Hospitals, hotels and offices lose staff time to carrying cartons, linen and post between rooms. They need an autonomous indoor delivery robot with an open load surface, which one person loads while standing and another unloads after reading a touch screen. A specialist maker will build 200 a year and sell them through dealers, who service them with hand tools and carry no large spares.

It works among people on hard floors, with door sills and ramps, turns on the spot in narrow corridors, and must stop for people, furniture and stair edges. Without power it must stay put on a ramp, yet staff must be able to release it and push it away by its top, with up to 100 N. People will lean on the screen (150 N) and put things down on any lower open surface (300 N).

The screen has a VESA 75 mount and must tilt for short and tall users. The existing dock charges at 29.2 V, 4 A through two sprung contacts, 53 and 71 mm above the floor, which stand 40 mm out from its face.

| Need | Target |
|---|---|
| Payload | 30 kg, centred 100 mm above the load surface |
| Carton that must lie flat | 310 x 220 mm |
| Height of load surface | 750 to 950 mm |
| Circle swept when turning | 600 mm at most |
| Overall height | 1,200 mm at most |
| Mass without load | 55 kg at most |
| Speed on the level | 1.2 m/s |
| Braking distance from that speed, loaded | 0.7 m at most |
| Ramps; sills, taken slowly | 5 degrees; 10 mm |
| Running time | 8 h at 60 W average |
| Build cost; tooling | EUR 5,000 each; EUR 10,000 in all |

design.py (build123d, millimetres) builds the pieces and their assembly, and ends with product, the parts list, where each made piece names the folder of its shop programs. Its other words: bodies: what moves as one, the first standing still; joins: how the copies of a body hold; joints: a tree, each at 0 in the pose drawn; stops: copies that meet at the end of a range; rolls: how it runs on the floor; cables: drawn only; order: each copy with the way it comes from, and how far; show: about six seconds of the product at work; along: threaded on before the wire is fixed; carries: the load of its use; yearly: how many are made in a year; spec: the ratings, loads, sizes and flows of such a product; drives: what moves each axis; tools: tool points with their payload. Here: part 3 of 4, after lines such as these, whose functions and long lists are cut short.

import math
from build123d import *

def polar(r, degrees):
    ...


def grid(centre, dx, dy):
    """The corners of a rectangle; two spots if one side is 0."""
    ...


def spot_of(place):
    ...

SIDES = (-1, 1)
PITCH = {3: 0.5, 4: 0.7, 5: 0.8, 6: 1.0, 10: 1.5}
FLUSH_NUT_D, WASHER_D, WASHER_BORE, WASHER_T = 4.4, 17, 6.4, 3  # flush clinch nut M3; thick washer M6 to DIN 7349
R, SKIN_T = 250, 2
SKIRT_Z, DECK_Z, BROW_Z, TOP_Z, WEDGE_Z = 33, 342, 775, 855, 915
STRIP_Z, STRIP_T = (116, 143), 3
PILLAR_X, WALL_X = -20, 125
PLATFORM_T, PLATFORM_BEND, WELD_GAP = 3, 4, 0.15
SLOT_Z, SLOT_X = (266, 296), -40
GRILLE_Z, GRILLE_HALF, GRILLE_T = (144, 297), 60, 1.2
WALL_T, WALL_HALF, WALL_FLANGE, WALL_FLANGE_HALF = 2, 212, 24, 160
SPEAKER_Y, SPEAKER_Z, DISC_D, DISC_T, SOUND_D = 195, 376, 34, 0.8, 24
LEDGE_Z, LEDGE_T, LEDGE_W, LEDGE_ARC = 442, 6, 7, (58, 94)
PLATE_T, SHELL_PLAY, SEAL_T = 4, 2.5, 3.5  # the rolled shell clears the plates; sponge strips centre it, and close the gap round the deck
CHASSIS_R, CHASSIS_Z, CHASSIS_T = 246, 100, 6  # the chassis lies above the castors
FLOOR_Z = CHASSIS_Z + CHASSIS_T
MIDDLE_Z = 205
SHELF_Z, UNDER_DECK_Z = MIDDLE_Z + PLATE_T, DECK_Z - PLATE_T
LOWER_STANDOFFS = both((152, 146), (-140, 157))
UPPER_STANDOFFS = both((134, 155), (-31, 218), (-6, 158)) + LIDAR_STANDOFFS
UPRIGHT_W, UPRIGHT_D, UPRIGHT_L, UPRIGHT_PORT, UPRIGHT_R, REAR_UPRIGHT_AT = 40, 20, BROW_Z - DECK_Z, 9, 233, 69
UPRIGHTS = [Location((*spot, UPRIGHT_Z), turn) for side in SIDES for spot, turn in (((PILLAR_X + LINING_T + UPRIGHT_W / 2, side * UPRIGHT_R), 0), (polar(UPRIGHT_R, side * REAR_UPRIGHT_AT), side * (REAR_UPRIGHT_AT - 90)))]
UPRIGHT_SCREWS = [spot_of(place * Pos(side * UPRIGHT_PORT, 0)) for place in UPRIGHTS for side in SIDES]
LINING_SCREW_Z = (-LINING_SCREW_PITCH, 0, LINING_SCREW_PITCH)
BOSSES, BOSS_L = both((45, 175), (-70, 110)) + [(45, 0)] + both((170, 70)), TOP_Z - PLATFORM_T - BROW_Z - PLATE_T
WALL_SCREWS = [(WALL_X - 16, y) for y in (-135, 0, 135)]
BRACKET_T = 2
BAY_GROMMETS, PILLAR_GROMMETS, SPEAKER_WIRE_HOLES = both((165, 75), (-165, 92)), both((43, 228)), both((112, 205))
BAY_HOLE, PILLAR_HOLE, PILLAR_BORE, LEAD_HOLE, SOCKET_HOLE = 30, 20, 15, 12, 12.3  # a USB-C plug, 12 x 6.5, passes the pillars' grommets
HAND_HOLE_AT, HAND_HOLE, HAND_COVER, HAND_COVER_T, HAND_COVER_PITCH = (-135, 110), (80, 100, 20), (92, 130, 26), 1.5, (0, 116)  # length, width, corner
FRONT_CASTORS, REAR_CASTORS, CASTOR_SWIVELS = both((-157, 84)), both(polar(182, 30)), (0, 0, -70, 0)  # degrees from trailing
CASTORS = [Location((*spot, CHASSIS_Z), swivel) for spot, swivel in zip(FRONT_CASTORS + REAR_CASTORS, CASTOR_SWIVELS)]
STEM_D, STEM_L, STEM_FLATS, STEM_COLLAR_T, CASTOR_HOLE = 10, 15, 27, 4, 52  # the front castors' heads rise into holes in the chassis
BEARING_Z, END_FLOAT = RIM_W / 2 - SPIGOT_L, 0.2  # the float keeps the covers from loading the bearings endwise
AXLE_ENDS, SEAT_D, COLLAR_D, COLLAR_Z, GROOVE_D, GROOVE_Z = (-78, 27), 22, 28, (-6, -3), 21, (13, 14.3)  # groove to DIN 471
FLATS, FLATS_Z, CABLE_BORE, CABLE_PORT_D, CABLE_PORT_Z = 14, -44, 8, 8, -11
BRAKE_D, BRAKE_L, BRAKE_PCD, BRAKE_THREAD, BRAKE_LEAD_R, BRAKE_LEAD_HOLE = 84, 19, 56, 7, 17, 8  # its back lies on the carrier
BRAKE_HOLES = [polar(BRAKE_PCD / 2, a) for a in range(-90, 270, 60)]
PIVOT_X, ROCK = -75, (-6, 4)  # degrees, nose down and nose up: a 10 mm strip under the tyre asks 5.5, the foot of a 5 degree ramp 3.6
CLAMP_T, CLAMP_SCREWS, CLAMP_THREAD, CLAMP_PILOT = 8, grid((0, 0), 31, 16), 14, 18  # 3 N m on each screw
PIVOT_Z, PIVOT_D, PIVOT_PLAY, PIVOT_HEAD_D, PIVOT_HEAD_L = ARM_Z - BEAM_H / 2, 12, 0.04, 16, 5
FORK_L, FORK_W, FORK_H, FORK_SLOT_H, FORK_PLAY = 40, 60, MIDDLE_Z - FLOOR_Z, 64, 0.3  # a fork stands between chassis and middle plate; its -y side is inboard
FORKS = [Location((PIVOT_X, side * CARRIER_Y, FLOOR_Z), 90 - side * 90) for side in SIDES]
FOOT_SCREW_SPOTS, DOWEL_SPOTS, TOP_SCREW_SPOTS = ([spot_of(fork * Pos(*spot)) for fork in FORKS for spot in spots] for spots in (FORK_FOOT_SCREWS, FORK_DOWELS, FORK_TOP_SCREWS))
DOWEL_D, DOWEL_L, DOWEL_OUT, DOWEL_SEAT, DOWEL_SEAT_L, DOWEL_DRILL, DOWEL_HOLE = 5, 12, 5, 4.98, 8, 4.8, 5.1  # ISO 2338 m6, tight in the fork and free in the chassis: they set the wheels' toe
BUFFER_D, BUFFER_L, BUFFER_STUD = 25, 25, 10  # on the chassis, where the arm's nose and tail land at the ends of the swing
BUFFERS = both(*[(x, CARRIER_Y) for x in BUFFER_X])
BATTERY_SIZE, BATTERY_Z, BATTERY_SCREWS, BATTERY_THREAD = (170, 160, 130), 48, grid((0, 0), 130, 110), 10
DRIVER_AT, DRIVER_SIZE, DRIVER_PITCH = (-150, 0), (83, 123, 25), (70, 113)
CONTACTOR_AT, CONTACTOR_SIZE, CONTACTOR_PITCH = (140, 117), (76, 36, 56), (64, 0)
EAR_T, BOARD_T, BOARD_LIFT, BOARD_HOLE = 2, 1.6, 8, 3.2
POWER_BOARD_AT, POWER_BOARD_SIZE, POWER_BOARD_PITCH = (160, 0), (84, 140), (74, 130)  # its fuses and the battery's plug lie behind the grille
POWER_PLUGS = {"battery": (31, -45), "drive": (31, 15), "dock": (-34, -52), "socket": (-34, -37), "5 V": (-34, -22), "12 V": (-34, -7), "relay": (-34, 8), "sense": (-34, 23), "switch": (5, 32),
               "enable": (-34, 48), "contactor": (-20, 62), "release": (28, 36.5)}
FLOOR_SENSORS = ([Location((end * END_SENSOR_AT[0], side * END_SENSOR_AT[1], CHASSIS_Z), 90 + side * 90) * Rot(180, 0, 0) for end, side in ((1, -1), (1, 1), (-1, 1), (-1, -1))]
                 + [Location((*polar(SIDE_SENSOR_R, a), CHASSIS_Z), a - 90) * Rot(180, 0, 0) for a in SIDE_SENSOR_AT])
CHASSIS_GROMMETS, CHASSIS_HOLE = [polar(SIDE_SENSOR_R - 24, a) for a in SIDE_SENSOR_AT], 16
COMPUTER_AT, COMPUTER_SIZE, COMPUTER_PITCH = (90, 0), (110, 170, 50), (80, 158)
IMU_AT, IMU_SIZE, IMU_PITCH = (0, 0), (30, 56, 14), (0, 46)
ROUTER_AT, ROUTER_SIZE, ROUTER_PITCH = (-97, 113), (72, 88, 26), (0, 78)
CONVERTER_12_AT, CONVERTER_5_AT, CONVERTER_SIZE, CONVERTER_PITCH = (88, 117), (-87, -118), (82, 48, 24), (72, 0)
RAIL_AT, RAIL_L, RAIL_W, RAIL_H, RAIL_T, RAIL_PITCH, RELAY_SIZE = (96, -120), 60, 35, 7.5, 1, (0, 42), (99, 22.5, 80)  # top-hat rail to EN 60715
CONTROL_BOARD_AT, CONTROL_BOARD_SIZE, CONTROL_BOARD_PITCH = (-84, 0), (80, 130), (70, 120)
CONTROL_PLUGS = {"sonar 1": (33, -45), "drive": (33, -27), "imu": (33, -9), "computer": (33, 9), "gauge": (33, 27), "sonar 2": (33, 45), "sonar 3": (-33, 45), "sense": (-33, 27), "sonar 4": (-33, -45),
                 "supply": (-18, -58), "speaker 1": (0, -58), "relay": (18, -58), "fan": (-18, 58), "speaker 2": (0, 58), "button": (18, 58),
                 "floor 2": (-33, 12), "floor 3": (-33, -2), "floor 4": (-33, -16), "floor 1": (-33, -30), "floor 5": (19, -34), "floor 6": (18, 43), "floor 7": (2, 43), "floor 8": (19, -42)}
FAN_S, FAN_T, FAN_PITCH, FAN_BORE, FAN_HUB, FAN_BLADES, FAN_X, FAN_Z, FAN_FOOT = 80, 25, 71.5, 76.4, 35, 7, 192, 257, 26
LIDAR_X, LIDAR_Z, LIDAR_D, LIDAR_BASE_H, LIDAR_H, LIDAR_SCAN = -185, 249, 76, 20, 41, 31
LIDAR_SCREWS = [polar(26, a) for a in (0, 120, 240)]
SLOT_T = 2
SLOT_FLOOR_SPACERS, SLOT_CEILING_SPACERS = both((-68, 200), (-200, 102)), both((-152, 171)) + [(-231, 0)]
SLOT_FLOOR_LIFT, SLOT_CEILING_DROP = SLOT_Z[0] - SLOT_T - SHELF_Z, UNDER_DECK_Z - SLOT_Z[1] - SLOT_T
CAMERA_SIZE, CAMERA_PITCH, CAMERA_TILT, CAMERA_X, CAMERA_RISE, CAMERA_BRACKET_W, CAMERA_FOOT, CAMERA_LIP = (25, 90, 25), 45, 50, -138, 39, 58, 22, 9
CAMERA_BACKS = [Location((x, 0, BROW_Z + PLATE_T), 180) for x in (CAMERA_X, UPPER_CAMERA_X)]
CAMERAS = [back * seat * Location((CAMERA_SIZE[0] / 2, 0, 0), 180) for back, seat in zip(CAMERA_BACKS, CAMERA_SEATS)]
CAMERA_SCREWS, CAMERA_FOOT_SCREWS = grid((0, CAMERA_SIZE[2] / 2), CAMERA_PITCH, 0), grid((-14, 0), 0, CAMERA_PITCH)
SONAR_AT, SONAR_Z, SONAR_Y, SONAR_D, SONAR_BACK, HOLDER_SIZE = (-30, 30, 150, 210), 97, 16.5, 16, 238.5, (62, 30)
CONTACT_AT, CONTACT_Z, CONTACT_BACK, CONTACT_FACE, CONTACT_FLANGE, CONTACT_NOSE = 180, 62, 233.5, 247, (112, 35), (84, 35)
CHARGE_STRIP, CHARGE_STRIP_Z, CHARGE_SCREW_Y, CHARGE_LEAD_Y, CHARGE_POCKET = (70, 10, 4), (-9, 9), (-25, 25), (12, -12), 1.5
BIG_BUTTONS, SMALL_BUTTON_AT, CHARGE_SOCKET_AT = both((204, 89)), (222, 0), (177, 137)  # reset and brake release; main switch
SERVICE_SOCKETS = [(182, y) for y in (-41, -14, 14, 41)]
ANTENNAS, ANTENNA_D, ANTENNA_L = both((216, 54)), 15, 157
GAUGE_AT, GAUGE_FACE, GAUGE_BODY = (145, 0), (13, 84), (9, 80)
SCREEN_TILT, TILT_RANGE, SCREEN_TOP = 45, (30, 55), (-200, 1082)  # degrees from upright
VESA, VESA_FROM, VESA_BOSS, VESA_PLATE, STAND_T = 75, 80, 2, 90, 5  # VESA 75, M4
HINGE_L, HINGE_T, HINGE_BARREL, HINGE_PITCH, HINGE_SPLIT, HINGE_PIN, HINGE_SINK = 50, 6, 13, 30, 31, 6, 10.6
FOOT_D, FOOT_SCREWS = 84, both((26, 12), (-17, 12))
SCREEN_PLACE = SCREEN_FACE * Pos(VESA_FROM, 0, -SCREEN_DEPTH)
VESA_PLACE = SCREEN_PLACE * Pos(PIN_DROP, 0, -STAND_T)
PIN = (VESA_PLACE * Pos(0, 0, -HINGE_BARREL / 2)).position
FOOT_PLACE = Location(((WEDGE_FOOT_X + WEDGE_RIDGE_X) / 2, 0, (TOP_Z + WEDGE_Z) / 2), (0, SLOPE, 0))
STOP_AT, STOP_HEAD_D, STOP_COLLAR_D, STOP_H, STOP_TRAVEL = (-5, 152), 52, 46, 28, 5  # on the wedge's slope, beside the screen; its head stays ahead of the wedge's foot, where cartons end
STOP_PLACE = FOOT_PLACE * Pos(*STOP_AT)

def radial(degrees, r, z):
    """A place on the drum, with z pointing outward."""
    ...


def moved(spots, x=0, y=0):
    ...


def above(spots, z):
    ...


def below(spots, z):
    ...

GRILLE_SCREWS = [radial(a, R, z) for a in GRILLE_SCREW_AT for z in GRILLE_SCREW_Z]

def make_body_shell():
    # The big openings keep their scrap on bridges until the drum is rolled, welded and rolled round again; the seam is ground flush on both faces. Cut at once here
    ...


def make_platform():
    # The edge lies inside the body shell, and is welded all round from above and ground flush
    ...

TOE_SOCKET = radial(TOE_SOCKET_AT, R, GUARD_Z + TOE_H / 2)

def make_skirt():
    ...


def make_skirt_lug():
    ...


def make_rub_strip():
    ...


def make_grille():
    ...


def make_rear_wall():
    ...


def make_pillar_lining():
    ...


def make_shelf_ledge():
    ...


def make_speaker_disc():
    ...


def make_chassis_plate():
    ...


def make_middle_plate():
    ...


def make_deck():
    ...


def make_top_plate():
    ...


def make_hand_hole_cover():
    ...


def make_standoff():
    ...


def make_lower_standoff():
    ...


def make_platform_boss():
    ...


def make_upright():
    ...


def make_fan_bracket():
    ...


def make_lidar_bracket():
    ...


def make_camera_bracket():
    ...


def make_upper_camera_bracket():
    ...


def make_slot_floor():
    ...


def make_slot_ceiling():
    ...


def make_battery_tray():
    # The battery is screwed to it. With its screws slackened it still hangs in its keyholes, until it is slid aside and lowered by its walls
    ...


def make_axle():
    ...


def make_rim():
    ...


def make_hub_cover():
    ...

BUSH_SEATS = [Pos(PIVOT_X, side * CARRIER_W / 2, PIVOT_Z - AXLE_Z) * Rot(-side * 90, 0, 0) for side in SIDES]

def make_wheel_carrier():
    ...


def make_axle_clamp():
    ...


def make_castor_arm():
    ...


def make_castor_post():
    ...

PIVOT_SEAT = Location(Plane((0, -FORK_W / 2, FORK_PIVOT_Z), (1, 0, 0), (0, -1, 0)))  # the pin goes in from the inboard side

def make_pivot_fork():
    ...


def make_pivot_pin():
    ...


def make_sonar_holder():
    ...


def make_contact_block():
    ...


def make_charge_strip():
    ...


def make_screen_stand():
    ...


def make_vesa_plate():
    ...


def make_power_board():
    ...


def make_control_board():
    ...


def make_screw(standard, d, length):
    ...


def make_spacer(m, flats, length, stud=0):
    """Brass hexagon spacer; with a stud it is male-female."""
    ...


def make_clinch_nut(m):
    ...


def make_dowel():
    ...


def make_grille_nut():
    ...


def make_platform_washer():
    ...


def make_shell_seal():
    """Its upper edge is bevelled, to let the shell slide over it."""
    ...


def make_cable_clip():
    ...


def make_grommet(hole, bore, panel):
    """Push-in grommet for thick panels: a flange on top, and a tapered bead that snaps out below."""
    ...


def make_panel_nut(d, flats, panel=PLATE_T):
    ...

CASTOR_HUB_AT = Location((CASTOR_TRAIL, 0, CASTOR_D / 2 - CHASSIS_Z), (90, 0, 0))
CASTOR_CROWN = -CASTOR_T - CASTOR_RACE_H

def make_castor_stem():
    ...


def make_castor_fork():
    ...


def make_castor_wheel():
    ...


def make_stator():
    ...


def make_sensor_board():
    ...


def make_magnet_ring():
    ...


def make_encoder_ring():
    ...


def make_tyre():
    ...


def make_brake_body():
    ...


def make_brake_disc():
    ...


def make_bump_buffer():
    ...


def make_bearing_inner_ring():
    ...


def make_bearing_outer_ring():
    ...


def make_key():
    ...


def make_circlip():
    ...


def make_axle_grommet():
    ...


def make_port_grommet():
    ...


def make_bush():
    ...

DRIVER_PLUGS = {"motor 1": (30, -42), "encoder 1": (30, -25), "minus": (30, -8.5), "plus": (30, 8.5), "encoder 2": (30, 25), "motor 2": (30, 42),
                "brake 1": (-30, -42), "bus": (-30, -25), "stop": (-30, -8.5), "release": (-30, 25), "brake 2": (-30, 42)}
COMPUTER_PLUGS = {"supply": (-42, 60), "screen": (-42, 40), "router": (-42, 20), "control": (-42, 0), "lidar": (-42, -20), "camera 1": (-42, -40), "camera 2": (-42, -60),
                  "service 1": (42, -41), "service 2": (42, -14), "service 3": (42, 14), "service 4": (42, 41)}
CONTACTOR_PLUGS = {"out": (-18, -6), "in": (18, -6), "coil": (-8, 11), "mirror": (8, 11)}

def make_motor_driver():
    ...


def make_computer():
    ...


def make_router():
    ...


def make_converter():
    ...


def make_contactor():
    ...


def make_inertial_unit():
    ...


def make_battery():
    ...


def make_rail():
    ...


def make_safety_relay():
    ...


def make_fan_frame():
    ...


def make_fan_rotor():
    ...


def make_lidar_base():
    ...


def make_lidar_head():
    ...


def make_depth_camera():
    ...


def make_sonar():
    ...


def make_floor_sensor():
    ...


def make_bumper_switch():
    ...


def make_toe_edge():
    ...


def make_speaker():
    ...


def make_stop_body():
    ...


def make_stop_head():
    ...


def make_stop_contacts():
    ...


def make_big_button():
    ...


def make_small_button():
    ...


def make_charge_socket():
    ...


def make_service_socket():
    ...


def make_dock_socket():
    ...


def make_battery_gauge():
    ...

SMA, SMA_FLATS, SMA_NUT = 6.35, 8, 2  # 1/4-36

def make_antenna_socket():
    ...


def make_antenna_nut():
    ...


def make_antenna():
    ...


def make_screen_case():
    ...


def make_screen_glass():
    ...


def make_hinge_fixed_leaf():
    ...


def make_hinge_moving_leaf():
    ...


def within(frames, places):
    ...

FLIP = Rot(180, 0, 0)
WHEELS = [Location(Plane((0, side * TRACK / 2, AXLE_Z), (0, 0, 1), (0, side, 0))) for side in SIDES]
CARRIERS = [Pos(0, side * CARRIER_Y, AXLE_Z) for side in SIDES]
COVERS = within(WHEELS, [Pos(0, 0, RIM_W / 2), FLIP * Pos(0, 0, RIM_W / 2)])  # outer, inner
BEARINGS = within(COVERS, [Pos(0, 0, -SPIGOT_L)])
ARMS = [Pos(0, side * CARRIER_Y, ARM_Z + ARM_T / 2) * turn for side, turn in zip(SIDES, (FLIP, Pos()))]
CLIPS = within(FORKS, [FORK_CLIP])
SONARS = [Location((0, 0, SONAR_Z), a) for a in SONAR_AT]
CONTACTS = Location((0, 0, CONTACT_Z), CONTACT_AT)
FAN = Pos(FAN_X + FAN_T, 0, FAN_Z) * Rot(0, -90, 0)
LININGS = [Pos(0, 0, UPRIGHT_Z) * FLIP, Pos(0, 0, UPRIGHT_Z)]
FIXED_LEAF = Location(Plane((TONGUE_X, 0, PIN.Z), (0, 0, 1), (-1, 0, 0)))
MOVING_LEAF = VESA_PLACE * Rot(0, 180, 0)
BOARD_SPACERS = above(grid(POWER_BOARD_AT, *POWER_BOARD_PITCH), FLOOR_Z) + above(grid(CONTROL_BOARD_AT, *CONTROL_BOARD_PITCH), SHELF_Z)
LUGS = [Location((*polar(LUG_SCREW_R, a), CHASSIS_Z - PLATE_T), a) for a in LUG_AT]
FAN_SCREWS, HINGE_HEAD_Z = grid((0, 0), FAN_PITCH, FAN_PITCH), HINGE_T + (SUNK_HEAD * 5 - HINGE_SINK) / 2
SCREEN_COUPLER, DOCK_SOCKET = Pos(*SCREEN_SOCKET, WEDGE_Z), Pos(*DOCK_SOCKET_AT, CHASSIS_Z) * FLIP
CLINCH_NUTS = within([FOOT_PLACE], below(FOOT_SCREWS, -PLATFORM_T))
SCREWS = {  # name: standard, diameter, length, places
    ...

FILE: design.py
    "Ceiling screw": ("ISO7380", 4, 10, above(SLOT_CEILING_SPACERS, DECK_Z) + below(SLOT_CEILING_SPACERS, SLOT_Z[1])),
    "Upright screw": ("ISO7380", 6, 16, below(UPRIGHT_SCREWS, UNDER_DECK_Z) + above(UPRIGHT_SCREWS, BROW_Z + PLATE_T)),
    "Deck screw": ("ISO7380", 6, 16, above(UPPER_STANDOFFS, DECK_Z)),
    "Lining screw": ("ISO7380", 3, 5, within(LININGS, [Pos(PILLAR_X, UPRIGHT_R, z) * Rot(0, -90, 0) for z in LINING_SCREW_Z])),
    "Wall screw": ("ISO7380", 4, 6, above(WALL_SCREWS, DECK_Z + WALL_T) + below(WALL_SCREWS, BROW_Z - WALL_T)),
    "Camera screw": ("ISO7380", 3, 5, within(CAMERAS, [Pos(CAMERA_SIZE[0] / 2 + BRACKET_T, y, z) * Rot(0, 90, 0) for y, z in CAMERA_SCREWS])),
    "Foot screw": ("ISO7380", 4, 6, within(CAMERA_BACKS, above(CAMERA_FOOT_SCREWS, BRACKET_T))),
    "Cover screw": ("ISO7380", 4, 6, below(grid(HAND_HOLE_AT, *HAND_COVER_PITCH), BROW_Z - HAND_COVER_T)),
    "Platform screw": ("ISO7380", 6, 20, below(BOSSES, BROW_Z - WASHER_T)),
    "Grille screw": ("LOW HEAD", 3, 4, within(GRILLE_SCREWS, [Pos(0, 0, GRILLE_T)])),  # their heads stay 2 mm behind the rub strip
    "Stand screw": ("ISO7380", 5, 12, within([FOOT_PLACE], above(FOOT_SCREWS, STAND_T))),
    "Hinge screw": ("ISO10642", 5, 12, [place for leaf, side in zip((FIXED_LEAF, MOVING_LEAF), SIDES) for place in within([leaf], above(grid((side * HINGE_PITCH / 2, 0), 0, HINGE_PITCH), HINGE_HEAD_Z))]),
    "Screen screw": ("ISO7380", 4, 10, within([SCREEN_PLACE], below(grid((0, 0), VESA, VESA), -STAND_T))),
}


def screws(name):
    *size, places = SCREWS[name]
    return at(make_screw(*size), places)


def at(piece, places):
    return [place * piece for place in places]


if __name__ == "__main__":
    assembly = Compound(children=[
        Pos(0, 0, 0) * make_chassis_plate(),  # Chassis plate-1
        *at(make_castor_stem(), CASTORS),  # Castor stem
        *at(make_castor_fork(), CASTORS),  # Castor fork
        *at(make_castor_wheel(), CASTORS),  # Castor wheel
        *at(make_lower_standoff(), above(LOWER_STANDOFFS, FLOOR_Z)),  # Lower standoff
        *at(make_standoff(), above(UPPER_STANDOFFS, SHELF_Z)),  # Standoff
        *at(make_pivot_fork(), FORKS),  # Pivot fork
        *at(make_dowel(), above(DOWEL_SPOTS, FLOOR_Z - DOWEL_OUT)),  # Fork dowel
        *at(make_pivot_pin(), within(FORKS, [PIVOT_SEAT])),  # Pivot pin
        *at(make_wheel_carrier(), CARRIERS),  # Wheel carrier
        *at(make_bush(), within(CARRIERS, BUSH_SEATS)),  # Bush
        *at(make_castor_arm(), ARMS),  # Castor arm
        *at(make_castor_post(), above(FRONT_CASTORS, CHASSIS_Z)),  # Castor post
        *at(make_bump_buffer(), above(BUFFERS, FLOOR_Z)),  # Bump buffer
        *at(make_axle_clamp(), within(CARRIERS, [Pos(0, 0, -FLATS / 2 - CLAMP_T)])),  # Axle clamp
        *at(make_axle(), WHEELS),  # Axle
        *at(make_axle_grommet(), within(WHEELS, [Pos(0, 0, AXLE_ENDS[0])])),  # Axle grommet
        *at(make_port_grommet(), within(WHEELS, [Pos(CABLE_BORE / 2 + 0.5, 0, CABLE_PORT_Z) * Rot(0, 90, 0)])),  # Port grommet
        *at(make_cable_clip(), CLIPS),  # Cable clip
        *at(make_key(), WHEELS),  # Stator key
        *at(make_stator(), WHEELS),  # Stator
        *at(make_sensor_board(), WHEELS),  # Hall and encoder board
        *at(make_circlip(), within(WHEELS, [Pos(0, 0, GROOVE_Z[0])])),  # Circlip
        *at(make_bearing_inner_ring(), BEARINGS),  # Bearing inner ring
        *at(make_bearing_outer_ring(), BEARINGS),  # Bearing outer ring
        *at(make_rim(), WHEELS),  # Rim
        *at(make_magnet_ring(), WHEELS),  # Magnet ring
        *at(make_tyre(), WHEELS),  # Tyre
        *at(make_hub_cover(), COVERS),  # Hub cover
        *at(make_encoder_ring(), within(WHEELS, [Pos(0, 0, -BEARING_Z)])),  # Encoder ring
        *at(make_brake_body(), WHEELS),  # Brake body
        *at(make_brake_disc(), WHEELS),  # Brake disc
        Pos(0, 0, 0) * make_battery_tray(),  # Battery tray-1
        Pos(0, 0, BATTERY_Z) * make_battery(),  # Battery-1
        *at(make_floor_sensor(), FLOOR_SENSORS),  # Floor sensor
        *at(make_grommet(CHASSIS_HOLE, 11, CHASSIS_T), above(CHASSIS_GROMMETS, FLOOR_Z)),  # Chassis grommet
        DOCK_SOCKET * make_dock_socket(),  # Dock socket-1
        DOCK_SOCKET * make_panel_nut(12, 14, CHASSIS_T),  # Dock socket nut-1
        Pos(*DRIVER_AT, FLOOR_Z) * make_motor_driver(),  # Motor driver-1
        Pos(*CONTACTOR_AT, FLOOR_Z) * make_contactor(),  # Contactor-1
        *at(make_spacer(3, 5.5, BOARD_LIFT, 6), BOARD_SPACERS),  # Board spacer
        Pos(*POWER_BOARD_AT, FLOOR_Z + BOARD_LIFT) * make_power_board(),  # Power board-1
        Pos(0, 0, 0) * make_skirt(),  # Skirt-1
        *at(make_skirt_lug(), LUGS),  # Skirt lug
        *at(make_sonar_holder(), SONARS),  # Sonar holder
        *at(make_sonar(), SONARS),  # Sonar
        CONTACTS * make_contact_block(),  # Contact block-1
        *at(make_charge_strip(), [CONTACTS * Location(Plane.YZ.offset(CONTACT_FACE - CHARGE_POCKET)) * Pos(0, z) for z in CHARGE_STRIP_Z]),  # Charge strip
        Pos(0, 0, MIDDLE_Z) * make_middle_plate(),  # Middle plate-1

        *at(make_grommet(BAY_HOLE, 24, PLATE_T), above(BAY_GROMMETS, SHELF_Z)),  # Bay grommet
        *at(make_shell_seal(), [Pos(0, 0, z) for z in (MIDDLE_Z, UNDER_DECK_Z)]),  # Shell seal
        Pos(*COMPUTER_AT, SHELF_Z) * make_computer(),  # Computer-1
        Pos(*IMU_AT, SHELF_Z) * make_inertial_unit(),  # Inertial unit-1
        Pos(*ROUTER_AT, SHELF_Z) * make_router(),  # Router-1
        Pos(*CONVERTER_12_AT, SHELF_Z) * make_converter(),  # Converter 12 V-1
        Pos(*CONVERTER_5_AT, SHELF_Z) * make_converter(),  # Converter 5 V-1
        Pos(*RAIL_AT, SHELF_Z) * make_rail(),  # Relay rail-1
        Pos(*RAIL_AT, SHELF_Z) * make_safety_relay(),  # Safety relay-1
        Pos(*CONTROL_BOARD_AT, SHELF_Z + BOARD_LIFT) * make_control_board(),  # Control board-1
        Pos(FAN_X, 0, SHELF_Z) * make_fan_bracket(),  # Fan bracket-1
        *at(make_clinch_nut(4), within([FAN], above(FAN_SCREWS, FAN_T + BRACKET_T))),  # Fan nut
        FAN * make_fan_frame(),  # Fan frame-1
        FAN * make_fan_rotor(),  # Fan rotor-1
        Pos(LIDAR_X, 0, SHELF_Z) * make_lidar_bracket(),  # Lidar bracket-1
        Pos(LIDAR_X, 0, LIDAR_Z) * make_lidar_base(),  # Lidar base-1
        Pos(LIDAR_X, 0, LIDAR_Z) * make_lidar_head(),  # Lidar head-1
        *at(make_spacer(4, 7, SLOT_FLOOR_LIFT), above(SLOT_FLOOR_SPACERS, SHELF_Z)),  # Floor spacer
        Pos(0, 0, SLOT_Z[0] - SLOT_T) * make_slot_floor(),  # Slot floor-1
        *at(make_spacer(4, 7, SLOT_CEILING_DROP), above(SLOT_CEILING_SPACERS, SLOT_Z[1] + SLOT_T)),  # Ceiling spacer
        Pos(0, 0, SLOT_Z[1]) * make_slot_ceiling(),  # Slot ceiling-1
        Pos(0, 0, UNDER_DECK_Z) * make_deck(),  # Deck-1
        STOP_PLACE * make_stop_body(),  # Stop button body-1
        STOP_PLACE * make_stop_head(),  # Stop button head-1
        STOP_PLACE * make_panel_nut(22, 27, PLATFORM_T),  # Stop button nut-1
        STOP_PLACE * make_stop_contacts(),  # Stop button contacts-1
        Pos(*BIG_BUTTONS[0], DECK_Z) * make_big_button(),  # Big button-1
        Pos(*BIG_BUTTONS[0], DECK_Z) * make_panel_nut(22, 25),  # Big button nut-1
        Pos(*BIG_BUTTONS[1], DECK_Z) * make_big_button(),  # Release button-1
        Pos(*BIG_BUTTONS[1], DECK_Z) * make_panel_nut(22, 25),  # Release button nut-1
        Pos(*SMALL_BUTTON_AT, DECK_Z) * make_small_button(),  # Small button-1
        Pos(*SMALL_BUTTON_AT, DECK_Z) * make_panel_nut(19, 22),  # Small button nut-1
        Pos(*CHARGE_SOCKET_AT, DECK_Z) * make_charge_socket(),  # Charge socket-1
        Pos(*CHARGE_SOCKET_AT, DECK_Z) * make_panel_nut(20, 24),  # Charge socket nut-1
        *at(make_service_socket(), above(SERVICE_SOCKETS, DECK_Z)),  # Service socket
        *at(make_panel_nut(12, 14), above(SERVICE_SOCKETS, DECK_Z)),  # Service socket nut
        Pos(*GAUGE_AT, DECK_Z) * make_battery_gauge(),  # Battery gauge-1
        *at(make_antenna_socket(), above(ANTENNAS, DECK_Z)),  # Antenna socket
        *at(make_antenna_nut(), above(ANTENNAS, DECK_Z)),  # Antenna nut
        *at(make_antenna(), above(ANTENNAS, DECK_Z)),  # Antenna
        *at(make_grommet(PILLAR_HOLE, PILLAR_BORE, PLATE_T), above(PILLAR_GROMMETS, DECK_Z) + above(PILLAR_GROMMETS, BROW_Z + PLATE_T)),  # Pillar grommet
        *at(make_grommet(LEAD_HOLE, 6, PLATE_T), above(SPEAKER_WIRE_HOLES, DECK_Z)),  # Speaker grommet
        *at(make_upright(), UPRIGHTS),  # Upright
        *at(make_pillar_lining(), LININGS),  # Pillar lining
        *at(make_shelf_ledge(), [Pos(0, 0, LEDGE_Z + LEDGE_T / 2) * turn for turn in (FLIP, Pos())]),  # Shelf ledge
        Pos(0, 0, 0) * make_rear_wall(),  # Rear wall-1
        *at(make_speaker(), [Pos(WALL_X - WALL_T, side * SPEAKER_Y, SPEAKER_Z) * Rot(0, 90, 0) for side in SIDES]),  # Speaker
        *at(make_speaker_disc(), [Pos(WALL_X, side * SPEAKER_Y, SPEAKER_Z) * Rot(0, 90, 0) for side in SIDES]),  # Speaker disc
        Pos(0, 0, BROW_Z) * make_top_plate(),  # Top plate-1
        Pos(*HAND_HOLE_AT, BROW_Z - HAND_COVER_T) * make_hand_hole_cover(),  # Hand hole cover-1
        *at(make_depth_camera(), CAMERAS),  # Depth camera
        CAMERA_BACKS[0] * make_camera_bracket(),  # Camera bracket-1
        CAMERA_BACKS[1] * make_upper_camera_bracket(),  # Upper camera bracket-1
        Pos(0, 0, 0) * make_body_shell(),  # Body shell-1
        Pos(0, 0, 0) * make_platform(),  # Platform-1
        *at(make_platform_boss(), above(BOSSES, BROW_Z + PLATE_T)),  # Platform boss
        *at(make_clinch_nut(5), CLINCH_NUTS),  # Clinch nut
        *at(make_platform_washer(), above(BOSSES, BROW_Z - WASHER_T)),  # Platform washer
        SCREEN_COUPLER * make_service_socket(),  # Screen socket-1
        SCREEN_COUPLER * make_panel_nut(12, 14, PLATFORM_T),  # Screen socket nut-1
        *at(make_grille_nut(), within(GRILLE_SCREWS, [Pos(0, 0, 0.05 - SKIN_T)])),  # Grille nut
        Pos(0, 0, 0) * make_grille(),  # Grille-1
        Pos(0, 0, 0) * make_bumper_switch(),  # Bumper switch-1
        Pos(0, 0, 0) * make_toe_edge(),  # Toe edge-1
        Pos(0, 0, STRIP_Z[0]) * make_rub_strip(),  # Rub strip-1
        Pos(0, 0, 0) * make_screen_stand(),  # Screen stand-1
        FIXED_LEAF * make_hinge_fixed_leaf(),  # Hinge fixed leaf-1
        MOVING_LEAF * make_hinge_moving_leaf(),  # Hinge moving leaf-1
        VESA_PLACE * make_vesa_plate(),  # VESA plate-1
        SCREEN_PLACE * make_screen_case(),  # Screen case-1
        SCREEN_PLACE * make_screen_glass(),  # Screen glass-1
        *screws("Chassis screw"),  # Chassis screw
        *screws("Arm screw"),  # Arm screw
        *screws("Post screw"),  # Post screw
        *screws("Lock screw"),  # Lock screw
        *screws("Fork screw"),  # Fork screw
        *screws("Hub screw"),  # Hub screw
        *screws("Clamp screw"),  # Clamp screw
        *screws("Brake screw"),  # Brake screw
        *screws("Battery screw"),  # Battery screw
        *screws("Sensor screw"),  # Sensor screw
        *screws("Tray screw"),  # Tray screw
        *screws("Clip screw"),  # Clip screw
        *screws("Driver screw"),  # Driver screw
        *screws("Board screw"),  # Board screw
        *screws("Sonar screw"),  # Sonar screw
        *screws("Holder screw"),  # Holder screw
        *screws("Strip screw"),  # Strip screw
        *screws("Block screw"),  # Block screw
        *screws("Skirt screw"),  # Skirt screw
        *screws("Standoff screw"),  # Standoff screw
        *screws("Middle screw"),  # Middle screw
        *screws("Unit screw"),  # Unit screw
        *screws("Rail screw"),  # Rail screw
        *screws("Fan screw"),  # Fan screw
        *screws("Lidar screw"),  # Lidar screw
        *screws("Floor screw"),  # Floor screw
        *screws("Ceiling screw"),  # Ceiling screw
        *screws("Upright screw"),  # Upright screw
        *screws("Deck screw"),  # Deck screw
        *screws("Lining screw"),  # Lining screw
        *screws("Wall screw"),  # Wall screw
        *screws("Camera screw"),  # Camera screw
        *screws("Foot screw"),  # Foot screw
        *screws("Cover screw"),  # Cover screw
        *screws("Platform screw"),  # Platform screw
        *screws("Grille screw"),  # Grille screw
        *screws("Stand screw"),  # Stand screw
        *screws("Hinge screw"),  # Hinge screw
        *screws("Screen screw"),  # Screen screw
    ])


# The product


def copies(name, *numbers):
    return [f"{name}-{n}" for n in numbers]


def run(first, last):
    return range(first, last + 1)


def outward(place):
    return [round(v, 6) for v in Plane(place).z_dir]


def made(name, material, finish):
    return {name: {"folder": name.lower().replace(" ", "_"), "material": material, "finish": finish}}


def bought(name, what, material, finish, grams, *threads):
    return {name: {"bought": what, "material": material, "finish": finish, "grams": grams, **({"threads": list(threads)} if threads else {})}}


def thread(male, d, pitch, start, end, spot=(0, 0)):
    return {"male": male, "d": d, "pitch": pitch, "from": [*spot, start], "to": [*spot, end]}


def panel_pieces(name, what, d, material, finish, grams, nut_grams, panel=PLATE_T):
    return bought(name, what, material, finish, grams, thread(True, d, 1, 0, -12)) | bought(f"{name} nut", what, "brass", "nickel", nut_grams, thread(False, d, 1, -panel, -panel - 3))


SHEET, BAR, STEEL = "aluminium 5052-H32", "aluminium 6061-T6", "mild steel S235"
WHITE, GREY, BLACK = "#e4e4e2 paint", "#808082 paint", "black plastic"
CASTOR = "apparatus swivel castor with a 75 x 25 rubber wheel, 100 high, threaded stem M10 x 15, 60 kg"
BRAKE = "thin spring-applied disc brake 84 x 19, 4 N m, 24 V 12 W, bore 17, disc for a 40 mm square"
MOTOR = "frameless outer-rotor brushless motor 124 x 20, 24 V 150 W, 4 N m, 10 N m peak, with Hall sensors in its slots and encoder read head"
STOP = "emergency stop button 22 mm, 52 mm head, twist release, 2 NC, with a keyed plug on its contacts"
LIDAR = "2D lidar scanner 76 x 41 with brushless spindle motor, 5 V 2.5 W, 25 m"
FAN_UNIT = "ribbed cooling fan 80 x 80 x 25 with brushless motor, 5 V 1.5 W, 60 m3/h"
SCREEN = "touch monitor 8.9 inch, 12 V 7 W, USB-C, VESA 75"
HINGE = "torque hinge 50 x 50, left, 2.5 N m, for M5"

PIECES = {name: entry for group in [
    made("Chassis plate", STEEL, "zinc steel"), made("Middle plate", BAR, "aluminium"), made("Deck", BAR, WHITE), made("Top plate", BAR, WHITE),
    made("Standoff", BAR, "aluminium"), made("Lower standoff", BAR, "aluminium"), made("Upright", "aluminium 6063-T6", "aluminium"), made("Platform boss", BAR, WHITE),
    made("Body shell", SHEET, WHITE), made("Platform", SHEET, WHITE), made("Skirt", SHEET, WHITE), made("Skirt lug", SHEET, WHITE), made("Grille", SHEET, WHITE),
    made("Rear wall", SHEET, WHITE), made("Pillar lining", SHEET, WHITE), made("Shelf ledge", SHEET, WHITE), made("Slot floor", SHEET, WHITE), made("Slot ceiling", SHEET, WHITE),
    made("Rub strip", "rubber EPDM", "#d2452f rubber"), made("Speaker disc", "stainless steel 304", GREY),
    made("Hand hole cover", SHEET, WHITE), made("Fan bracket", "steel DC01", "black paint"),
    made("Lidar bracket", SHEET, "aluminium"), made("Battery tray", "steel DC01", "zinc steel"),
    made("Pivot fork", BAR, "aluminium"), made("Pivot pin", "steel C45", "blackened steel"), made("Castor arm", "structural steel S355", "zinc steel"), made("Castor post", STEEL, "zinc steel"),
    made("Wheel carrier", BAR, "aluminium"), made("Axle clamp", "structural steel S355", "zinc steel"),
    made("Axle", "steel C45", "blackened steel"), made("Rim", STEEL, "zinc steel"), made("Hub cover", BAR, "black anodised aluminium"),
    made("Sonar holder", "PA12", BLACK), made("Contact block", "PA12", BLACK), made("Charge strip", "brass C260", "nickel"),
    made("Screen stand", STEEL, GREY), made("VESA plate", STEEL, "black paint"), made("Power board", "FR4", "blue"), made("Control board", "FR4", "green"),
    made("Camera bracket", SHEET, "aluminium"), made("Upper camera bracket", SHEET, "aluminium"),
    bought("Castor stem", CASTOR, "zinc steel", "zinc steel", 55, thread(True, STEM_D, PITCH[STEM_D], 0, STEM_L)), bought("Castor fork", CASTOR, "zinc steel", "zinc steel", 135),
    bought("Castor wheel", CASTOR, "rubber", "black rubber", 92),
    bought("Brake body", BRAKE, "steel and copper wire", "zinc steel", 600, *[thread(False, 4, 0.7, FLATS_Z, FLATS_Z + BRAKE_THREAD, spot) for spot in BRAKE_HOLES]), bought("Brake disc", BRAKE, "friction lining on steel", "dark grey", 35),
    bought("Bump buffer", "rubber stop buffer 25 x 25, 70 Shore A, 170 N/mm, on a steel foot with one stud M6 x 10", "rubber", "black rubber", 24, thread(True, 6, 1, 0, -BUFFER_STUD)),
    bought("Stator", MOTOR, "electrical steel and copper wire", "copper", 1150), bought("Hall and encoder board", MOTOR, "FR4", "green", 9),
    bought("Magnet ring", MOTOR, "NdFeB", "nickel", 250),
    bought("Encoder ring", "magnetic encoder ring 56 x 44, 1024 lines", "ferrite", "black", 6),
    bought("Tyre", "solid rubber tyre 170 x 45 for a flanged rim 146 x 38", "rubber", "black rubber", 320),
    {"Bearing inner ring": {"bought": "BEARING 6003"}, "Bearing outer ring": {"bought": "BEARING 6003"}, "Clinch nut": {"bought": "CLINCH M5"}, "Fan nut": {"bought": "CLINCH M4"},
     "Fork dowel": {"bought": f"ISO2338 {DOWEL_D}x{DOWEL_L}"}},
    bought("Stator key", "parallel key DIN6885 A 6 x 6 x 12, steel C45", "steel C45", "steel", 3),
    bought("Circlip", "shaft circlip DIN 471 22 x 1.2, groove 21 x 1.3", "spring steel", "blackened spring steel", 1.5),
    bought("Bush", "flanged composite bush 12 x 14 x 12, flange 20", "mild steel strip with sintered bronze and PTFE lining", "tin-plated steel", 4.9),
    bought("Axle grommet", "rubber sleeve grommet for an 8 mm bore", "rubber", "black rubber", 0.4),
    bought("Port grommet", "plain rubber sleeve grommet for an 8 mm bore", "rubber", "black rubber", 0.1),
    bought("Cable clip", "nylon P-clip 6 mm, 10 wide, M4, black", "PA6", BLACK, 0.65),
    bought("Bay grommet", "push-in rubber grommet for a 30 mm hole, 30 x 24, 4 mm panel", "rubber", "black rubber", 4),
    bought("Chassis grommet", "push-in rubber grommet for a 16 mm hole, 16 x 11, 6 mm panel", "rubber", "black rubber", 1.6),
    bought("Pillar grommet", "push-in rubber grommet for a 20 mm hole, 20 x 15, 4 mm panel", "rubber", "black rubber", 2),
    bought("Speaker grommet", "push-in rubber grommet for a 12 mm hole, 12 x 6, 4 mm panel", "rubber", "black rubber", 1),
    bought("Shell seal", "self-adhesive sponge rubber strip 4 x 3.5 with a bevelled edge, white", "foam", "#e4e4e2 rubber", 4),
    bought("Grille nut", "flush self-clinching nut M3 for 2 mm sheet, hole 4.4", "stainless steel 303", "steel", 0.12, thread(False, 3, 0.5, 0, SKIN_T - 0.1)),
    bought("Platform washer", "thick washer DIN 7349 M6, 17 x 3, zinc steel", "mild steel", "zinc steel", 4.6),
    bought("Battery", "LiFePO4 battery pack 25.6 V 24 Ah, with protection board (BMS) and thermistor", "cells in an ABS case", "blue plastic", 5400,
           *[thread(False, 5, 0.8, 0, BATTERY_THREAD, spot) for spot in BATTERY_SCREWS]),
    bought("Motor driver", "dual brushless servo driver 24 V, 15 A a channel, 30 A peak, CAN, with quick-stop and safe torque off inputs, two 1 A brake outputs and a 24 V input that forces the brakes open", "aluminium", "black anodised aluminium", 260),
    bought("Contactor", "DC contactor 50 A, 24 V coil with suppressor diode, mirror contact", "PA6", BLACK, 190),
    bought("Computer", "fanless industrial computer 12 V 25 W, with RS-232, Ethernet and USB-C", "aluminium", "dark grey paint", 1200),
    bought("Inertial unit", "inertial measurement unit 5 V 0.2 W", "aluminium", "red anodised aluminium", 35),
    bought("Router", "wireless router 12 V 4 W, two antenna ports", "steel", "dark grey paint", 240),
    bought("Converter 12 V", "DC-DC converter 24 V to 12 V 8 A, potted", "aluminium", "aluminium", 140),
    bought("Converter 5 V", "DC-DC converter 24 V to 5 V 5 A, potted", "aluminium", "aluminium", 130),
    bought("Relay rail", "top-hat DIN rail 35 x 7.5, 60 long", "zinc steel", "zinc steel", 20),
    bought("Safety relay", "two-channel safety relay 24 V 2 W, with inputs for stop button, safety edge and a controller's enable, feedback loop, instant and 1.5 s off-delay contacts, and DIN rail clip", "PA6", "yellow plastic", 180),
    bought("Fan frame", FAN_UNIT, "pbt, glass-filled", BLACK, 44), bought("Fan rotor", FAN_UNIT, "pbt, glass-filled", "dark grey plastic", 30),
    bought("Lidar base", LIDAR, "ABS", BLACK, 125, *[thread(False, 3, 0.5, 0, 6, spot) for spot in LIDAR_SCREWS]), bought("Lidar head", LIDAR, "ABS", BLACK, 65),
    bought("Depth camera", "stereo depth camera 90 x 25 x 25, USB-C, 5 V 2 W", "aluminium", "black", 72,
           *[{"male": False, "d": 3, "pitch": 0.5, "from": [CAMERA_SIZE[0] / 2, *spot], "to": [CAMERA_SIZE[0] / 2 - 4, *spot]} for spot in CAMERA_SCREWS]),
    bought("Sonar", "ultrasonic range module 40 kHz, 5 V 15 mA", "FR4 and aluminium", "aluminium", 10),
    bought("Floor sensor", "infrared distance sensor 40 to 300 mm, 5 V 15 mA", "ABS", BLACK, 5),
    bought("Bumper switch", "pressure-sensitive safety edge ribbon 15 x 1, self-adhesive, 24 V, with two keyed sockets", "TPE", BLACK, 30),
    bought("Toe edge", "pressure-sensitive safety edge 20 x 15, hollow profile with tapered end caps, self-adhesive, 24 V, with end resistor and keyed socket", "rubber EPDM", "black rubber", 45),
    bought("Speaker", "voice loudspeaker 28 mm, 8 ohm 1 W", "zinc steel", "black", 5.5),
    bought("Board spacer", "male-female hexagon standoff M3 x 8 + 6, 5.5 across flats, brass", "brass", "brass", 1.8, thread(True, 3, 0.5, 0, -6), thread(False, 3, 0.5, BOARD_LIFT, BOARD_LIFT - 6)),
    bought("Floor spacer", "hexagon standoff M4 x 55, female-female, 7 across flats, brass", "brass", "brass", 18, thread(False, 4, 0.7, 0, 10), thread(False, 4, 0.7, SLOT_FLOOR_LIFT, SLOT_FLOOR_LIFT - 10)),
    bought("Ceiling spacer", "hexagon standoff M4 x 40, female-female, 7 across flats, brass", "brass", "brass", 13, thread(False, 4, 0.7, 0, 10), thread(False, 4, 0.7, SLOT_CEILING_DROP, SLOT_CEILING_DROP - 10)),
    bought("Stop button body", STOP, "PA6", "#b03a3a plastic", 24, thread(True, 22, 1.5, 0, -13)), bought("Stop button head", STOP, "PA6", "#b03a3a plastic", 16),
    bought("Stop button nut", STOP, "PA6", "grey plastic", 4, thread(False, 22, 1.5, -PLATFORM_T, -PLATFORM_T - 3)), bought("Stop button contacts", STOP, "PA6", "grey plastic", 28),
    panel_pieces("Big button", "panel push button 22 mm, momentary, 5 A", 22, "stainless steel 304", "#d8d8d6 plastic", 33, 4),
    panel_pieces("Release button", "panel push switch 22 mm, latching, 2 poles, 5 A", 22, "stainless steel 304", "#d8d8d6 plastic", 35, 4),
    panel_pieces("Small button", "panel push switch 19 mm, latching, 10 A", 19, "stainless steel 304", "#d8d8d6 plastic", 22, 3.4),
    panel_pieces("Charge socket", "panel charging socket 20 mm with dust cap, 2 pins, 10 A", 20, "zinc alloy", "#d8d8d6 plastic", 20, 4.6),
    panel_pieces("Service socket", "panel USB-C socket 12 mm", 12, "zinc alloy", "dark grey plastic", 7, 1.4),
    panel_pieces("Screen socket", "panel USB-C coupler 12 mm, a socket at each end", 12, "zinc alloy", "dark grey plastic", 7, 1.4, PLATFORM_T),
    panel_pieces("Dock socket", "panel power socket 12 mm, keyed, 2 pins, 10 A", 12, "zinc alloy", "nickel", 8, 1.4, CHASSIS_T),
    bought("Battery gauge", "LED bar display 84 x 13, 5 V 0.2 W, self-adhesive bezel", "ABS", BLACK, 12),
    bought("Antenna socket", "SMA bulkhead socket 1/4-36", "brass", "gold", 4, thread(True, SMA, 0.706, -PLATE_T, 7)),
    bought("Antenna nut", "SMA bulkhead socket 1/4-36", "brass", "gold", 0.4, thread(False, SMA, 0.706, 0, SMA_NUT)),
    bought("Antenna", "dual-band rod antenna 157 mm, SMA", "TPE", BLACK, 22, thread(False, SMA, 0.706, SMA_NUT, 8)),
    bought("Screen case", SCREEN, "ABS", "#2a2a2c plastic", 950, *[thread(False, 4, 0.7, 0, 9, spot) for spot in grid((0, 0), VESA, VESA)]), bought("Screen glass", SCREEN, "glass", "#3c3c40 paint", 160),
    bought("Hinge fixed leaf", HINGE, "zinc die-cast", "black powder coated", 71), bought("Hinge moving leaf", HINGE, "zinc die-cast", "black powder coated", 49),
    {name: {"bought": f"{standard} {'' if standard == 'TAPPING' else 'M'}{d}x{length}", "finish": "zinc steel"} for name, (standard, d, length, _) in SCREWS.items() if standard != "LOW HEAD"},
    bought("Grille screw", "ultra-low head screw M3 x 4 with hexagon socket, head 6 x 0.8", "stainless steel 304", "steel", 0.35, thread(True, 3, 0.5, 0, -4)),
] for name, entry in group.items()}
for name in ("Cable clip", "Circlip"):
    PIECES[name]["flexible"] = True

HANDS = {1: "left", 2: "right"}
CORNERS = {1: "front left", 2: "front right", 3: "rear left", 4: "rear right"}
BODIES = {"base": ["Chassis plate-1"], "screen": ["Screen case-1", "Screen glass-1", "VESA plate-1", "Hinge moving leaf-1"] + copies("Hinge screw", 3, 4) + copies("Screen screw", *run(1, 4)),
          "lidar head": ["Lidar head-1"], "fan rotor": ["Fan rotor-1"], "stop head": ["Stop button head-1"]}
JOINTS, JOINS = [], []
for n, hand in HANDS.items():
    pair, four, axle = (2 * n - 1, 2 * n), run(4 * n - 3, 4 * n), list(WHEELS[n - 1].position)
    BODIES[f"{hand} carrier"] = ([f"{name}-{n}" for name in ("Wheel carrier", "Axle clamp", "Axle", "Axle grommet", "Port grommet", "Stator key", "Stator", "Hall and encoder board", "Circlip", "Brake body",
                                                           "Castor arm", "Castor post", "Post screw", "Castor stem")]
                                 + copies("Bush", *pair) + copies("Arm screw", *four) + copies("Clamp screw", *four) + copies("Brake screw", *four) + copies("Bearing inner ring", *pair))
    BODIES[f"{hand} wheel"] = ([f"{name}-{n}" for name in ("Rim", "Magnet ring", "Tyre", "Encoder ring", "Brake disc")] + copies("Hub cover", *pair) + copies("Bearing outer ring", *pair)
                               + copies("Hub screw", *run(12 * n - 11, 12 * n)))
    JOINTS += [{"name": f"{hand} suspension", "type": "hinge", "on": "base", "moves": f"{hand} carrier", "at": [*spot_of(FORKS[n - 1]), PIVOT_Z], "axis": [0, 1, 0], "range": list(ROCK)},
               {"name": f"{hand} wheel", "type": "hinge", "on": f"{hand} carrier", "moves": f"{hand} wheel", "at": axle, "axis": [0, -1, 0]}]
    JOINS += ([[bush, f"Wheel carrier-{n}", "press"] for bush in copies("Bush", *pair)] + [[dowel, f"Pivot fork-{n}", "press"] for dowel in copies("Fork dowel", *pair)]
              + [[f"Bearing inner ring-{k}", f"Axle-{n}", "press"] for k in pair] + [[f"Bearing outer ring-{k}", f"Hub cover-{k}", "press"] for k in pair]
              + [[f"Stator key-{n}", f"Axle-{n}", "press"], [f"Axle grommet-{n}", f"Axle-{n}", "press"], [f"Port grommet-{n}", f"Axle-{n}", "press"], [f"Magnet ring-{n}", f"Rim-{n}", "glue"], [f"Tyre-{n}", f"Rim-{n}", "glue"],
                 [f"Encoder ring-{n}", f"Hub cover-{2 * n}", "glue"], [f"Shelf ledge-{n}", f"Pillar lining-{n}", "glue"], [f"Speaker-{n}", "Rear wall-1", "glue"], [f"Speaker disc-{n}", "Rear wall-1", "glue"], [f"Speaker grommet-{n}", "Deck-1", "snap"]])
for n, corner in CORNERS.items():
    fork, holder = CASTORS[n - 1], f"{HANDS[n]} carrier" if n in HANDS else "base"
    BODIES |= {f"{corner} fork": [f"Castor fork-{n}"], f"{corner} castor wheel": [f"Castor wheel-{n}"]}
    JOINTS += [{"name": f"{corner} swivel", "type": "hinge", "on": holder, "moves": f"{corner} fork", "at": [*spot_of(fork), CHASSIS_Z + CASTOR_CROWN], "axis": [0, 0, 1]},
               {"name": f"{corner} castor", "type": "hinge", "on": f"{corner} fork", "moves": f"{corner} castor wheel", "at": list((fork * CASTOR_HUB_AT).position), "axis": outward(fork * CASTOR_HUB_AT)}]
TILT = [limit - SCREEN_TILT for limit in TILT_RANGE]
JOINTS += [{"name": "screen tilt", "type": "hinge", "on": "base", "moves": "screen", "at": list(PIN), "axis": [0, -1, 0], "range": TILT, "holds_by": ["Hinge fixed leaf-1", "Hinge moving leaf-1"]},
           {"name": "lidar scan", "type": "hinge", "on": "base", "moves": "lidar head", "at": [LIDAR_X, 0, LIDAR_Z + LIDAR_BASE_H], "axis": [0, 0, 1]},
           {"name": "fan", "type": "hinge", "on": "base", "moves": "fan rotor", "at": list(FAN.position), "axis": [1, 0, 0]},
           {"name": "emergency stop", "type": "slide", "on": "base", "moves": "stop head", "at": list((STOP_PLACE * Pos(0, 0, STOP_H)).position), "axis": [-v for v in outward(STOP_PLACE)], "range": [0, STOP_TRAVEL], "holds_by": ["Stop button body-1", "Stop button head-1"]}]
# The welds are TIG seams, made before the powder coat
JOINS += ([["Platform-1", "Body shell-1", "weld"]] + [[boss, "Platform-1", "weld"] for boss in copies("Platform boss", *run(1, len(BOSSES)))] + [[lug, "Skirt-1", "weld"] for lug in copies("Skirt lug", *run(1, len(LUGS)))]
          + [[nut, "Platform-1", "press"] for nut in copies("Clinch nut", *run(1, 4))] + [[nut, "Fan bracket-1", "press"] for nut in copies("Fan nut", *run(1, 4))]
          + [[nut, "Body shell-1", "press"] for nut in copies("Grille nut", *run(1, len(GRILLE_SCREWS)))] + [["Shell seal-1", "Middle plate-1", "glue"], ["Shell seal-2", "Deck-1", "glue"]]
          + [["Bumper switch-1", "Skirt-1", "glue"], ["Toe edge-1", "Skirt-1", "glue"], ["Rub strip-1", "Bumper switch-1", "glue"], ["Battery gauge-1", "Deck-1", "glue"], ["Screen glass-1", "Screen case-1", "glue"], ["Safety relay-1", "Relay rail-1", "clamp"]]
          + [[f"Bay grommet-{n}", "Middle plate-1", "snap"] for n in run(1, 4)] + [[f"Chassis grommet-{n}", "Chassis plate-1", "snap"] for n in run(1, 4)]
          + [[f"Pillar grommet-{n}", "Deck-1" if n < 3 else "Top plate-1", "snap"] for n in run(1, 4)])

TOP, UNDER, FRONT, REAR = (0, 0, 1), (0, 0, -1), (-1, 0, 0), (1, 0, 0)


def put(names, way=None, travel=0):
    return {"put": names if isinstance(names, list) else [names], **({"from": list(way), "travel": travel} if way else {})}


def wind(name):
    return {"put": [name], "in_place": "wound"}


def drive_in(name, *numbers):
    """A step for each direction in which these screws go in; all of that name if none is named."""
    _, _, length, places = SCREWS[name]
    ways = {}
    for n in numbers or run(1, len(places)):
        ways.setdefault(tuple(outward(places[n - 1])), []).append(f"{name}-{n}")
    return [put(names, way, length + 2) for way, names in ways.items()]


def group(name, *steps):
    return {"group": name, "steps": list(steps)}


def drive_module(n):
    """The bearings are pressed into the covers by their outer rings. The inner one then guides the rotor along the axle, before the magnets reach the stator."""
    hand, out, inward, four = HANDS[n], outward(COVERS[2 * n - 2]), outward(COVERS[2 * n - 1]), run(4 * n - 3, 4 * n)
    outer_bearing, inner_bearing = ([f"Bearing inner ring-{k}", f"Bearing outer ring-{k}"] for k in (2 * n - 1, 2 * n))
    return [
        group(f"{hand} outer cover", put(f"Hub cover-{2 * n - 1}"), put(outer_bearing, inward, 15)),
        group(f"{hand} inner cover", put(f"Hub cover-{2 * n}"), put(inner_bearing, out, 15), put(f"Encoder ring-{n}", out, 10)),
        group(f"{hand} rotor", put(f"Rim-{n}"), put(f"Magnet ring-{n}", out, 40), put(f"@{hand} inner cover", inward, 15), *drive_in("Hub screw", *run(12 * n - 5, 12 * n)), put(f"Tyre-{n}", out, 50)),
        group(f"{hand} hub", put(f"Axle-{n}"), put([f"Stator key-{n}", f"Port grommet-{n}"], TOP, 12), put([f"Stator-{n}", f"Hall and encoder board-{n}"], out, 50), put(f"Circlip-{n}", out, 20),
              put(f"@{hand} rotor", inward, 105), put(f"@{hand} outer cover", out, 20), *drive_in("Hub screw", *run(12 * n - 11, 12 * n - 6)),
              put([f"Brake body-{n}", f"Brake disc-{n}"], inward, 60), put(f"Axle grommet-{n}", inward, 10)),
        group(f"{hand} fork", put(f"Pivot fork-{n}"), put(copies("Fork dowel", 2 * n - 1, 2 * n), UNDER, 10), put(f"Cable clip-{n}", inward, 10), *drive_in("Clip screw", n)),
        group(f"{hand} drive", put(f"Wheel carrier-{n}"), *[put(f"Bush-{k}", outward(seat), 15) for k, seat in enumerate(BUSH_SEATS, 2 * n - 1)],
              put(f"Castor arm-{n}", TOP, 10), *drive_in("Arm screw", *four), put(f"Castor post-{n}", UNDER, 10), *drive_in("Post screw", n),
              put(f"@{hand} hub", out, 40), put(f"Axle clamp-{n}", UNDER, 10), *drive_in("Clamp screw", *four), *drive_in("Brake screw", *four),
              put(f"@{hand} fork", TOP, 75), put(f"Pivot pin-{n}", inward, FORK_W + 5), *drive_in("Lock screw", n)),
        put(f"@{hand} drive", TOP, 220)]


def sonar_module(n):
    inward = [-v for v in outward(radial(SONAR_AT[n - 1], R, 0))]
    return [put(f"Sonar holder-{n}", inward, 20), *drive_in("Holder screw", *run(4 * n - 3, 4 * n)), put(f"Sonar-{n}", inward, 20), *drive_in("Sonar screw", 2 * n - 1, 2 * n)]


FOOT_WAY, SCREEN_WAY = outward(FOOT_PLACE), outward(SCREEN_PLACE)
ORDER = [
    put("Chassis plate-1"), put(copies("Bump buffer", *run(1, 4)) + copies("Chassis grommet", *run(1, 4)) + copies("Lower standoff", *run(1, 4)), TOP, 20),
    *drive_module(1), *drive_module(2), *drive_in("Chassis screw"),
    put(copies("Floor sensor", *run(1, len(FLOOR_SENSORS))) + ["Dock socket-1"], UNDER, 30), *drive_in("Sensor screw"), put("Dock socket nut-1", TOP, 20),
    put(["Motor driver-1", "Contactor-1"], TOP, 150), *drive_in("Driver screw"),
    put(copies("Board spacer", *run(1, 4)), TOP, 10), put("Power board-1", TOP, 140), *drive_in("Board screw", *run(1, 4)),
    group("middle", put("Middle plate-1"), put(copies("Bay grommet", *run(1, 4)), TOP, 10), put(copies("Standoff", *run(1, len(UPPER_STANDOFFS))) + copies("Floor spacer", *run(1, 4)), TOP, 20), *drive_in("Standoff screw"),
          *drive_in("Floor screw", *run(1, 4)), wind("Shell seal-1")),
    put("@middle", TOP, 80), *drive_in("Fork screw"), *drive_in("Middle screw"),
    group("lidar", put("Lidar bracket-1"), put(["Lidar base-1", "Lidar head-1"], TOP, 20), *drive_in("Lidar screw")), put("@lidar", TOP, 140),
    group("fan", put("Fan bracket-1"), put(copies("Fan nut", *run(1, 4)), FRONT, 6), put(["Fan frame-1", "Fan rotor-1"], REAR, 10), *drive_in("Fan screw")), put("@fan", TOP, 140),
    put(["Computer-1", "Inertial unit-1", "Router-1", "Converter 12 V-1", "Converter 5 V-1"], TOP, 140), *drive_in("Unit screw"),
    group("relay", put("Relay rail-1"), put("Safety relay-1", (0, -1, 0), 45)), put("@relay", TOP, 140), *drive_in("Rail screw"),
    put(copies("Board spacer", *run(5, 8)), TOP, 10), put("Control board-1", TOP, 140), *drive_in("Board screw", *run(5, 8)),
    put("Slot floor-1", TOP, 80), *drive_in("Floor screw", *run(5, 8)),
    group("deck", put("Deck-1"), wind("Shell seal-2"), put(copies("Pillar grommet", 1, 2) + copies("Speaker grommet", 1, 2), TOP, 10), put(copies("Upright", *run(1, 4)), TOP, 20), *drive_in("Upright screw", *run(1, 8)),
          put(copies("Ceiling spacer", 1, 2, 3), UNDER, 20), *drive_in("Ceiling screw", 1, 2, 3), put("Slot ceiling-1", UNDER, 20), *drive_in("Ceiling screw", 4, 5, 6),
          put(copies("Service socket", *run(1, 4)), TOP, 25), put(copies("Service socket nut", *run(1, 4)), UNDER, 20),
          put(["Big button-1", "Release button-1", "Small button-1", "Charge socket-1", "Battery gauge-1"], TOP, 35), put(["Big button nut-1", "Release button nut-1", "Small button nut-1", "Charge socket nut-1"], UNDER, 30),
          put(copies("Antenna socket", 1, 2), UNDER, 15), put(copies("Antenna nut", 1, 2), TOP, 10), put(copies("Antenna", 1, 2), TOP, 12)),
    put("@deck", TOP, 60), *drive_in("Deck screw"),
    *[step for n, side in zip(HANDS, SIDES) for step in (group(f"{HANDS[n]} lining", put(f"Pillar lining-{n}"), put(f"Shelf ledge-{n}", (0, -side, 0), 20)), put(f"@{HANDS[n]} lining", TOP, 440))],
    *drive_in("Lining screw"),
    group("wall", put("Rear wall-1"), put(copies("Speaker", 1, 2), FRONT, 10)), {"put": ["@wall"], "path": [[0, 0, 5], [8, 0, 0], [0, 0, 450]]}, *drive_in("Wall screw", 1, 2, 3),
    *[group(name, put(f"{bracket}-1"), put(f"Depth camera-{n}", outward(CAMERAS[n - 1] * Rot(0, -90, 0)), 10), *drive_in("Camera screw", 2 * n - 1, 2 * n))
      for n, name, bracket in ((1, "lower camera", "Camera bracket"), (2, "upper camera", "Upper camera bracket"))],
    group("top", put("Top plate-1"), put(copies("Pillar grommet", 3, 4), TOP, 10), put("@lower camera", TOP, 20), *drive_in("Foot screw", 1, 2), put("@upper camera", TOP, 40), *drive_in("Foot screw", 3, 4)),
    put("@top", TOP, 30), *drive_in("Upright screw", *run(9, 16)), *drive_in("Wall screw", 4, 5, 6),
    group("body", put("Platform-1"), put(copies("Clinch nut", *run(1, 4)), [-v for v in FOOT_WAY], 6), put(copies("Platform boss", *run(1, len(BOSSES))), UNDER, 20), put("Body shell-1", UNDER, 160),
          *[put(f"Grille nut-{n}", [-v for v in outward(place)], 5) for n, place in enumerate(GRILLE_SCREWS, 1)], put("Screen socket-1", TOP, 25), put("Screen socket nut-1", UNDER, 20),
          put(["Stop button body-1", "Stop button head-1"], FOOT_WAY, 20), put("Stop button nut-1", [-v for v in FOOT_WAY], 15), put("Stop button contacts-1", [-v for v in FOOT_WAY], 8)),
    put("@body", TOP, 710),
    *[{"put": copies(name, *numbers), "path": path} for numbers, path in ((run(1, len(BOSSES) - 2), [[0, 0, -25], [-320, 0, 0]]), (run(len(BOSSES) - 1, len(BOSSES)), [[0, 0, -65], [120, 0, 0]])) for name in ("Platform washer", "Platform screw")],
    {"put": ["Hand hole cover-1"], "path": [[0, 0, -25], [-200, 0, 0]]}, *drive_in("Cover screw"), put(copies("Speaker disc", 1, 2), REAR, 10),
    group("contacts", put("Contact block-1"), put(copies("Charge strip", 1, 2), FRONT, 10), *drive_in("Strip screw")),

    group("skirt", put("Skirt-1"), put(copies("Skirt lug", *run(1, len(LUGS))), UNDER, 90), wind("Bumper switch-1"), wind("Rub strip-1"), put("Toe edge-1", outward(TOE_SOCKET), 15),
          *[step for n in run(1, 4) for step in sonar_module(n)], put("@contacts", REAR, 30), *drive_in("Block screw")),
    # Sonars and dock strips are plugged in from below; bumper switch and battery through the grille's opening
    put("@skirt", UNDER, 150), *drive_in("Skirt screw"),
    *[put([f"Castor {part}-{n}" for part in ("stem", "fork", "wheel")], UNDER, 130) for n in CORNERS],
    group("battery", put("Battery tray-1"), put("Battery-1", TOP, 60), *drive_in("Battery screw")), put("@battery", UNDER, 190), *drive_in("Tray screw"),
    put("Grille-1", REAR, 130), *drive_in("Grille screw"),
    group("stand", put("Screen stand-1"), put(["Hinge fixed leaf-1", "Hinge moving leaf-1"], FRONT, 20), *drive_in("Hinge screw", 1, 2), put("VESA plate-1", SCREEN_WAY, 60), *drive_in("Hinge screw", 3, 4)),
    put("@stand", FOOT_WAY, 30), *drive_in("Stand screw"), put(["Screen case-1", "Screen glass-1"], SCREEN_WAY, 20), *drive_in("Screen screw"),
]

RED_WIRE, BLACK_WIRE, GREY_WIRE, BLUE_WIRE, YELLOW_WIRE = "red plastic", "black plastic", "grey plastic", "blue plastic", "yellow plastic"
BEND = 3.6  # a cable's bend radius, in diameters


def laid(d, corners, body="base"):
    """Points and directions along straight runs, with a bend at each corner."""
    corners = [Vector(c) for c in corners]
    ways = [(b - a).normalized() for a, b in zip(corners, corners[1:])]
    marks = [(corners[0], ways[0])]
    for corner, before, after in zip(corners[1:], ways, ways[1:]):
        setback = BEND * d * math.tan(math.radians(before.get_angle(after) / 2))
        marks += [(corner - before * setback, before), (corner + after * setback, after)]
    return [[body, [round(v, 2) for v in point], [round(v, 4) for v in way]] for point, way in marks + [(corners[-1], ways[-1])]]


def route(start, *steps):
    """A step is a height to rise or fall to, a spot to run level to, or a point."""
    corners = [tuple(start)]
    for step in steps:
        x, y, z = corners[-1]
        corners.append((x, y, step) if isinstance(step, (int, float)) else (*step, z)[:3])
    return corners


def lead(d, finish, start, *steps):
    """A lead that ends in a socket, from above."""
    *steps, (x, y, z) = steps
    return {"d": d, "finish": finish, "through": laid(d, route(start, *steps, (x, y), z))}


def sockets(centre, z, plugs):
    return {name: (centre[0] + x, centre[1] + y, z) for name, (x, y) in plugs.items()}


def pole(socket, y):
    return socket[0], socket[1] + y, socket[2]


def lane(grommet, degrees):
    return moved([polar(8, degrees)], *grommet)[0]


def point(place, *local):
    return tuple((place * Pos(*local)).position)


PLUG_H, XT60, XT30 = 6, 3.6, 2.5  # a socket's height; half the pitch of the poles
POWER = sockets(POWER_BOARD_AT, FLOOR_Z + BOARD_LIFT + BOARD_T, POWER_PLUGS)
CONTROL = sockets(CONTROL_BOARD_AT, SHELF_Z + BOARD_LIFT + BOARD_T, CONTROL_PLUGS)
DRIVER = sockets(DRIVER_AT, FLOOR_Z + DRIVER_SIZE[2] + PLUG_H - 1, DRIVER_PLUGS)
CONTACTOR = sockets(CONTACTOR_AT, FLOOR_Z + CONTACTOR_SIZE[2] + PLUG_H - 1, CONTACTOR_PLUGS)
COMPUTER = sockets(COMPUTER_AT, SHELF_Z + COMPUTER_SIZE[2] + PLUG_H - 1, COMPUTER_PLUGS)
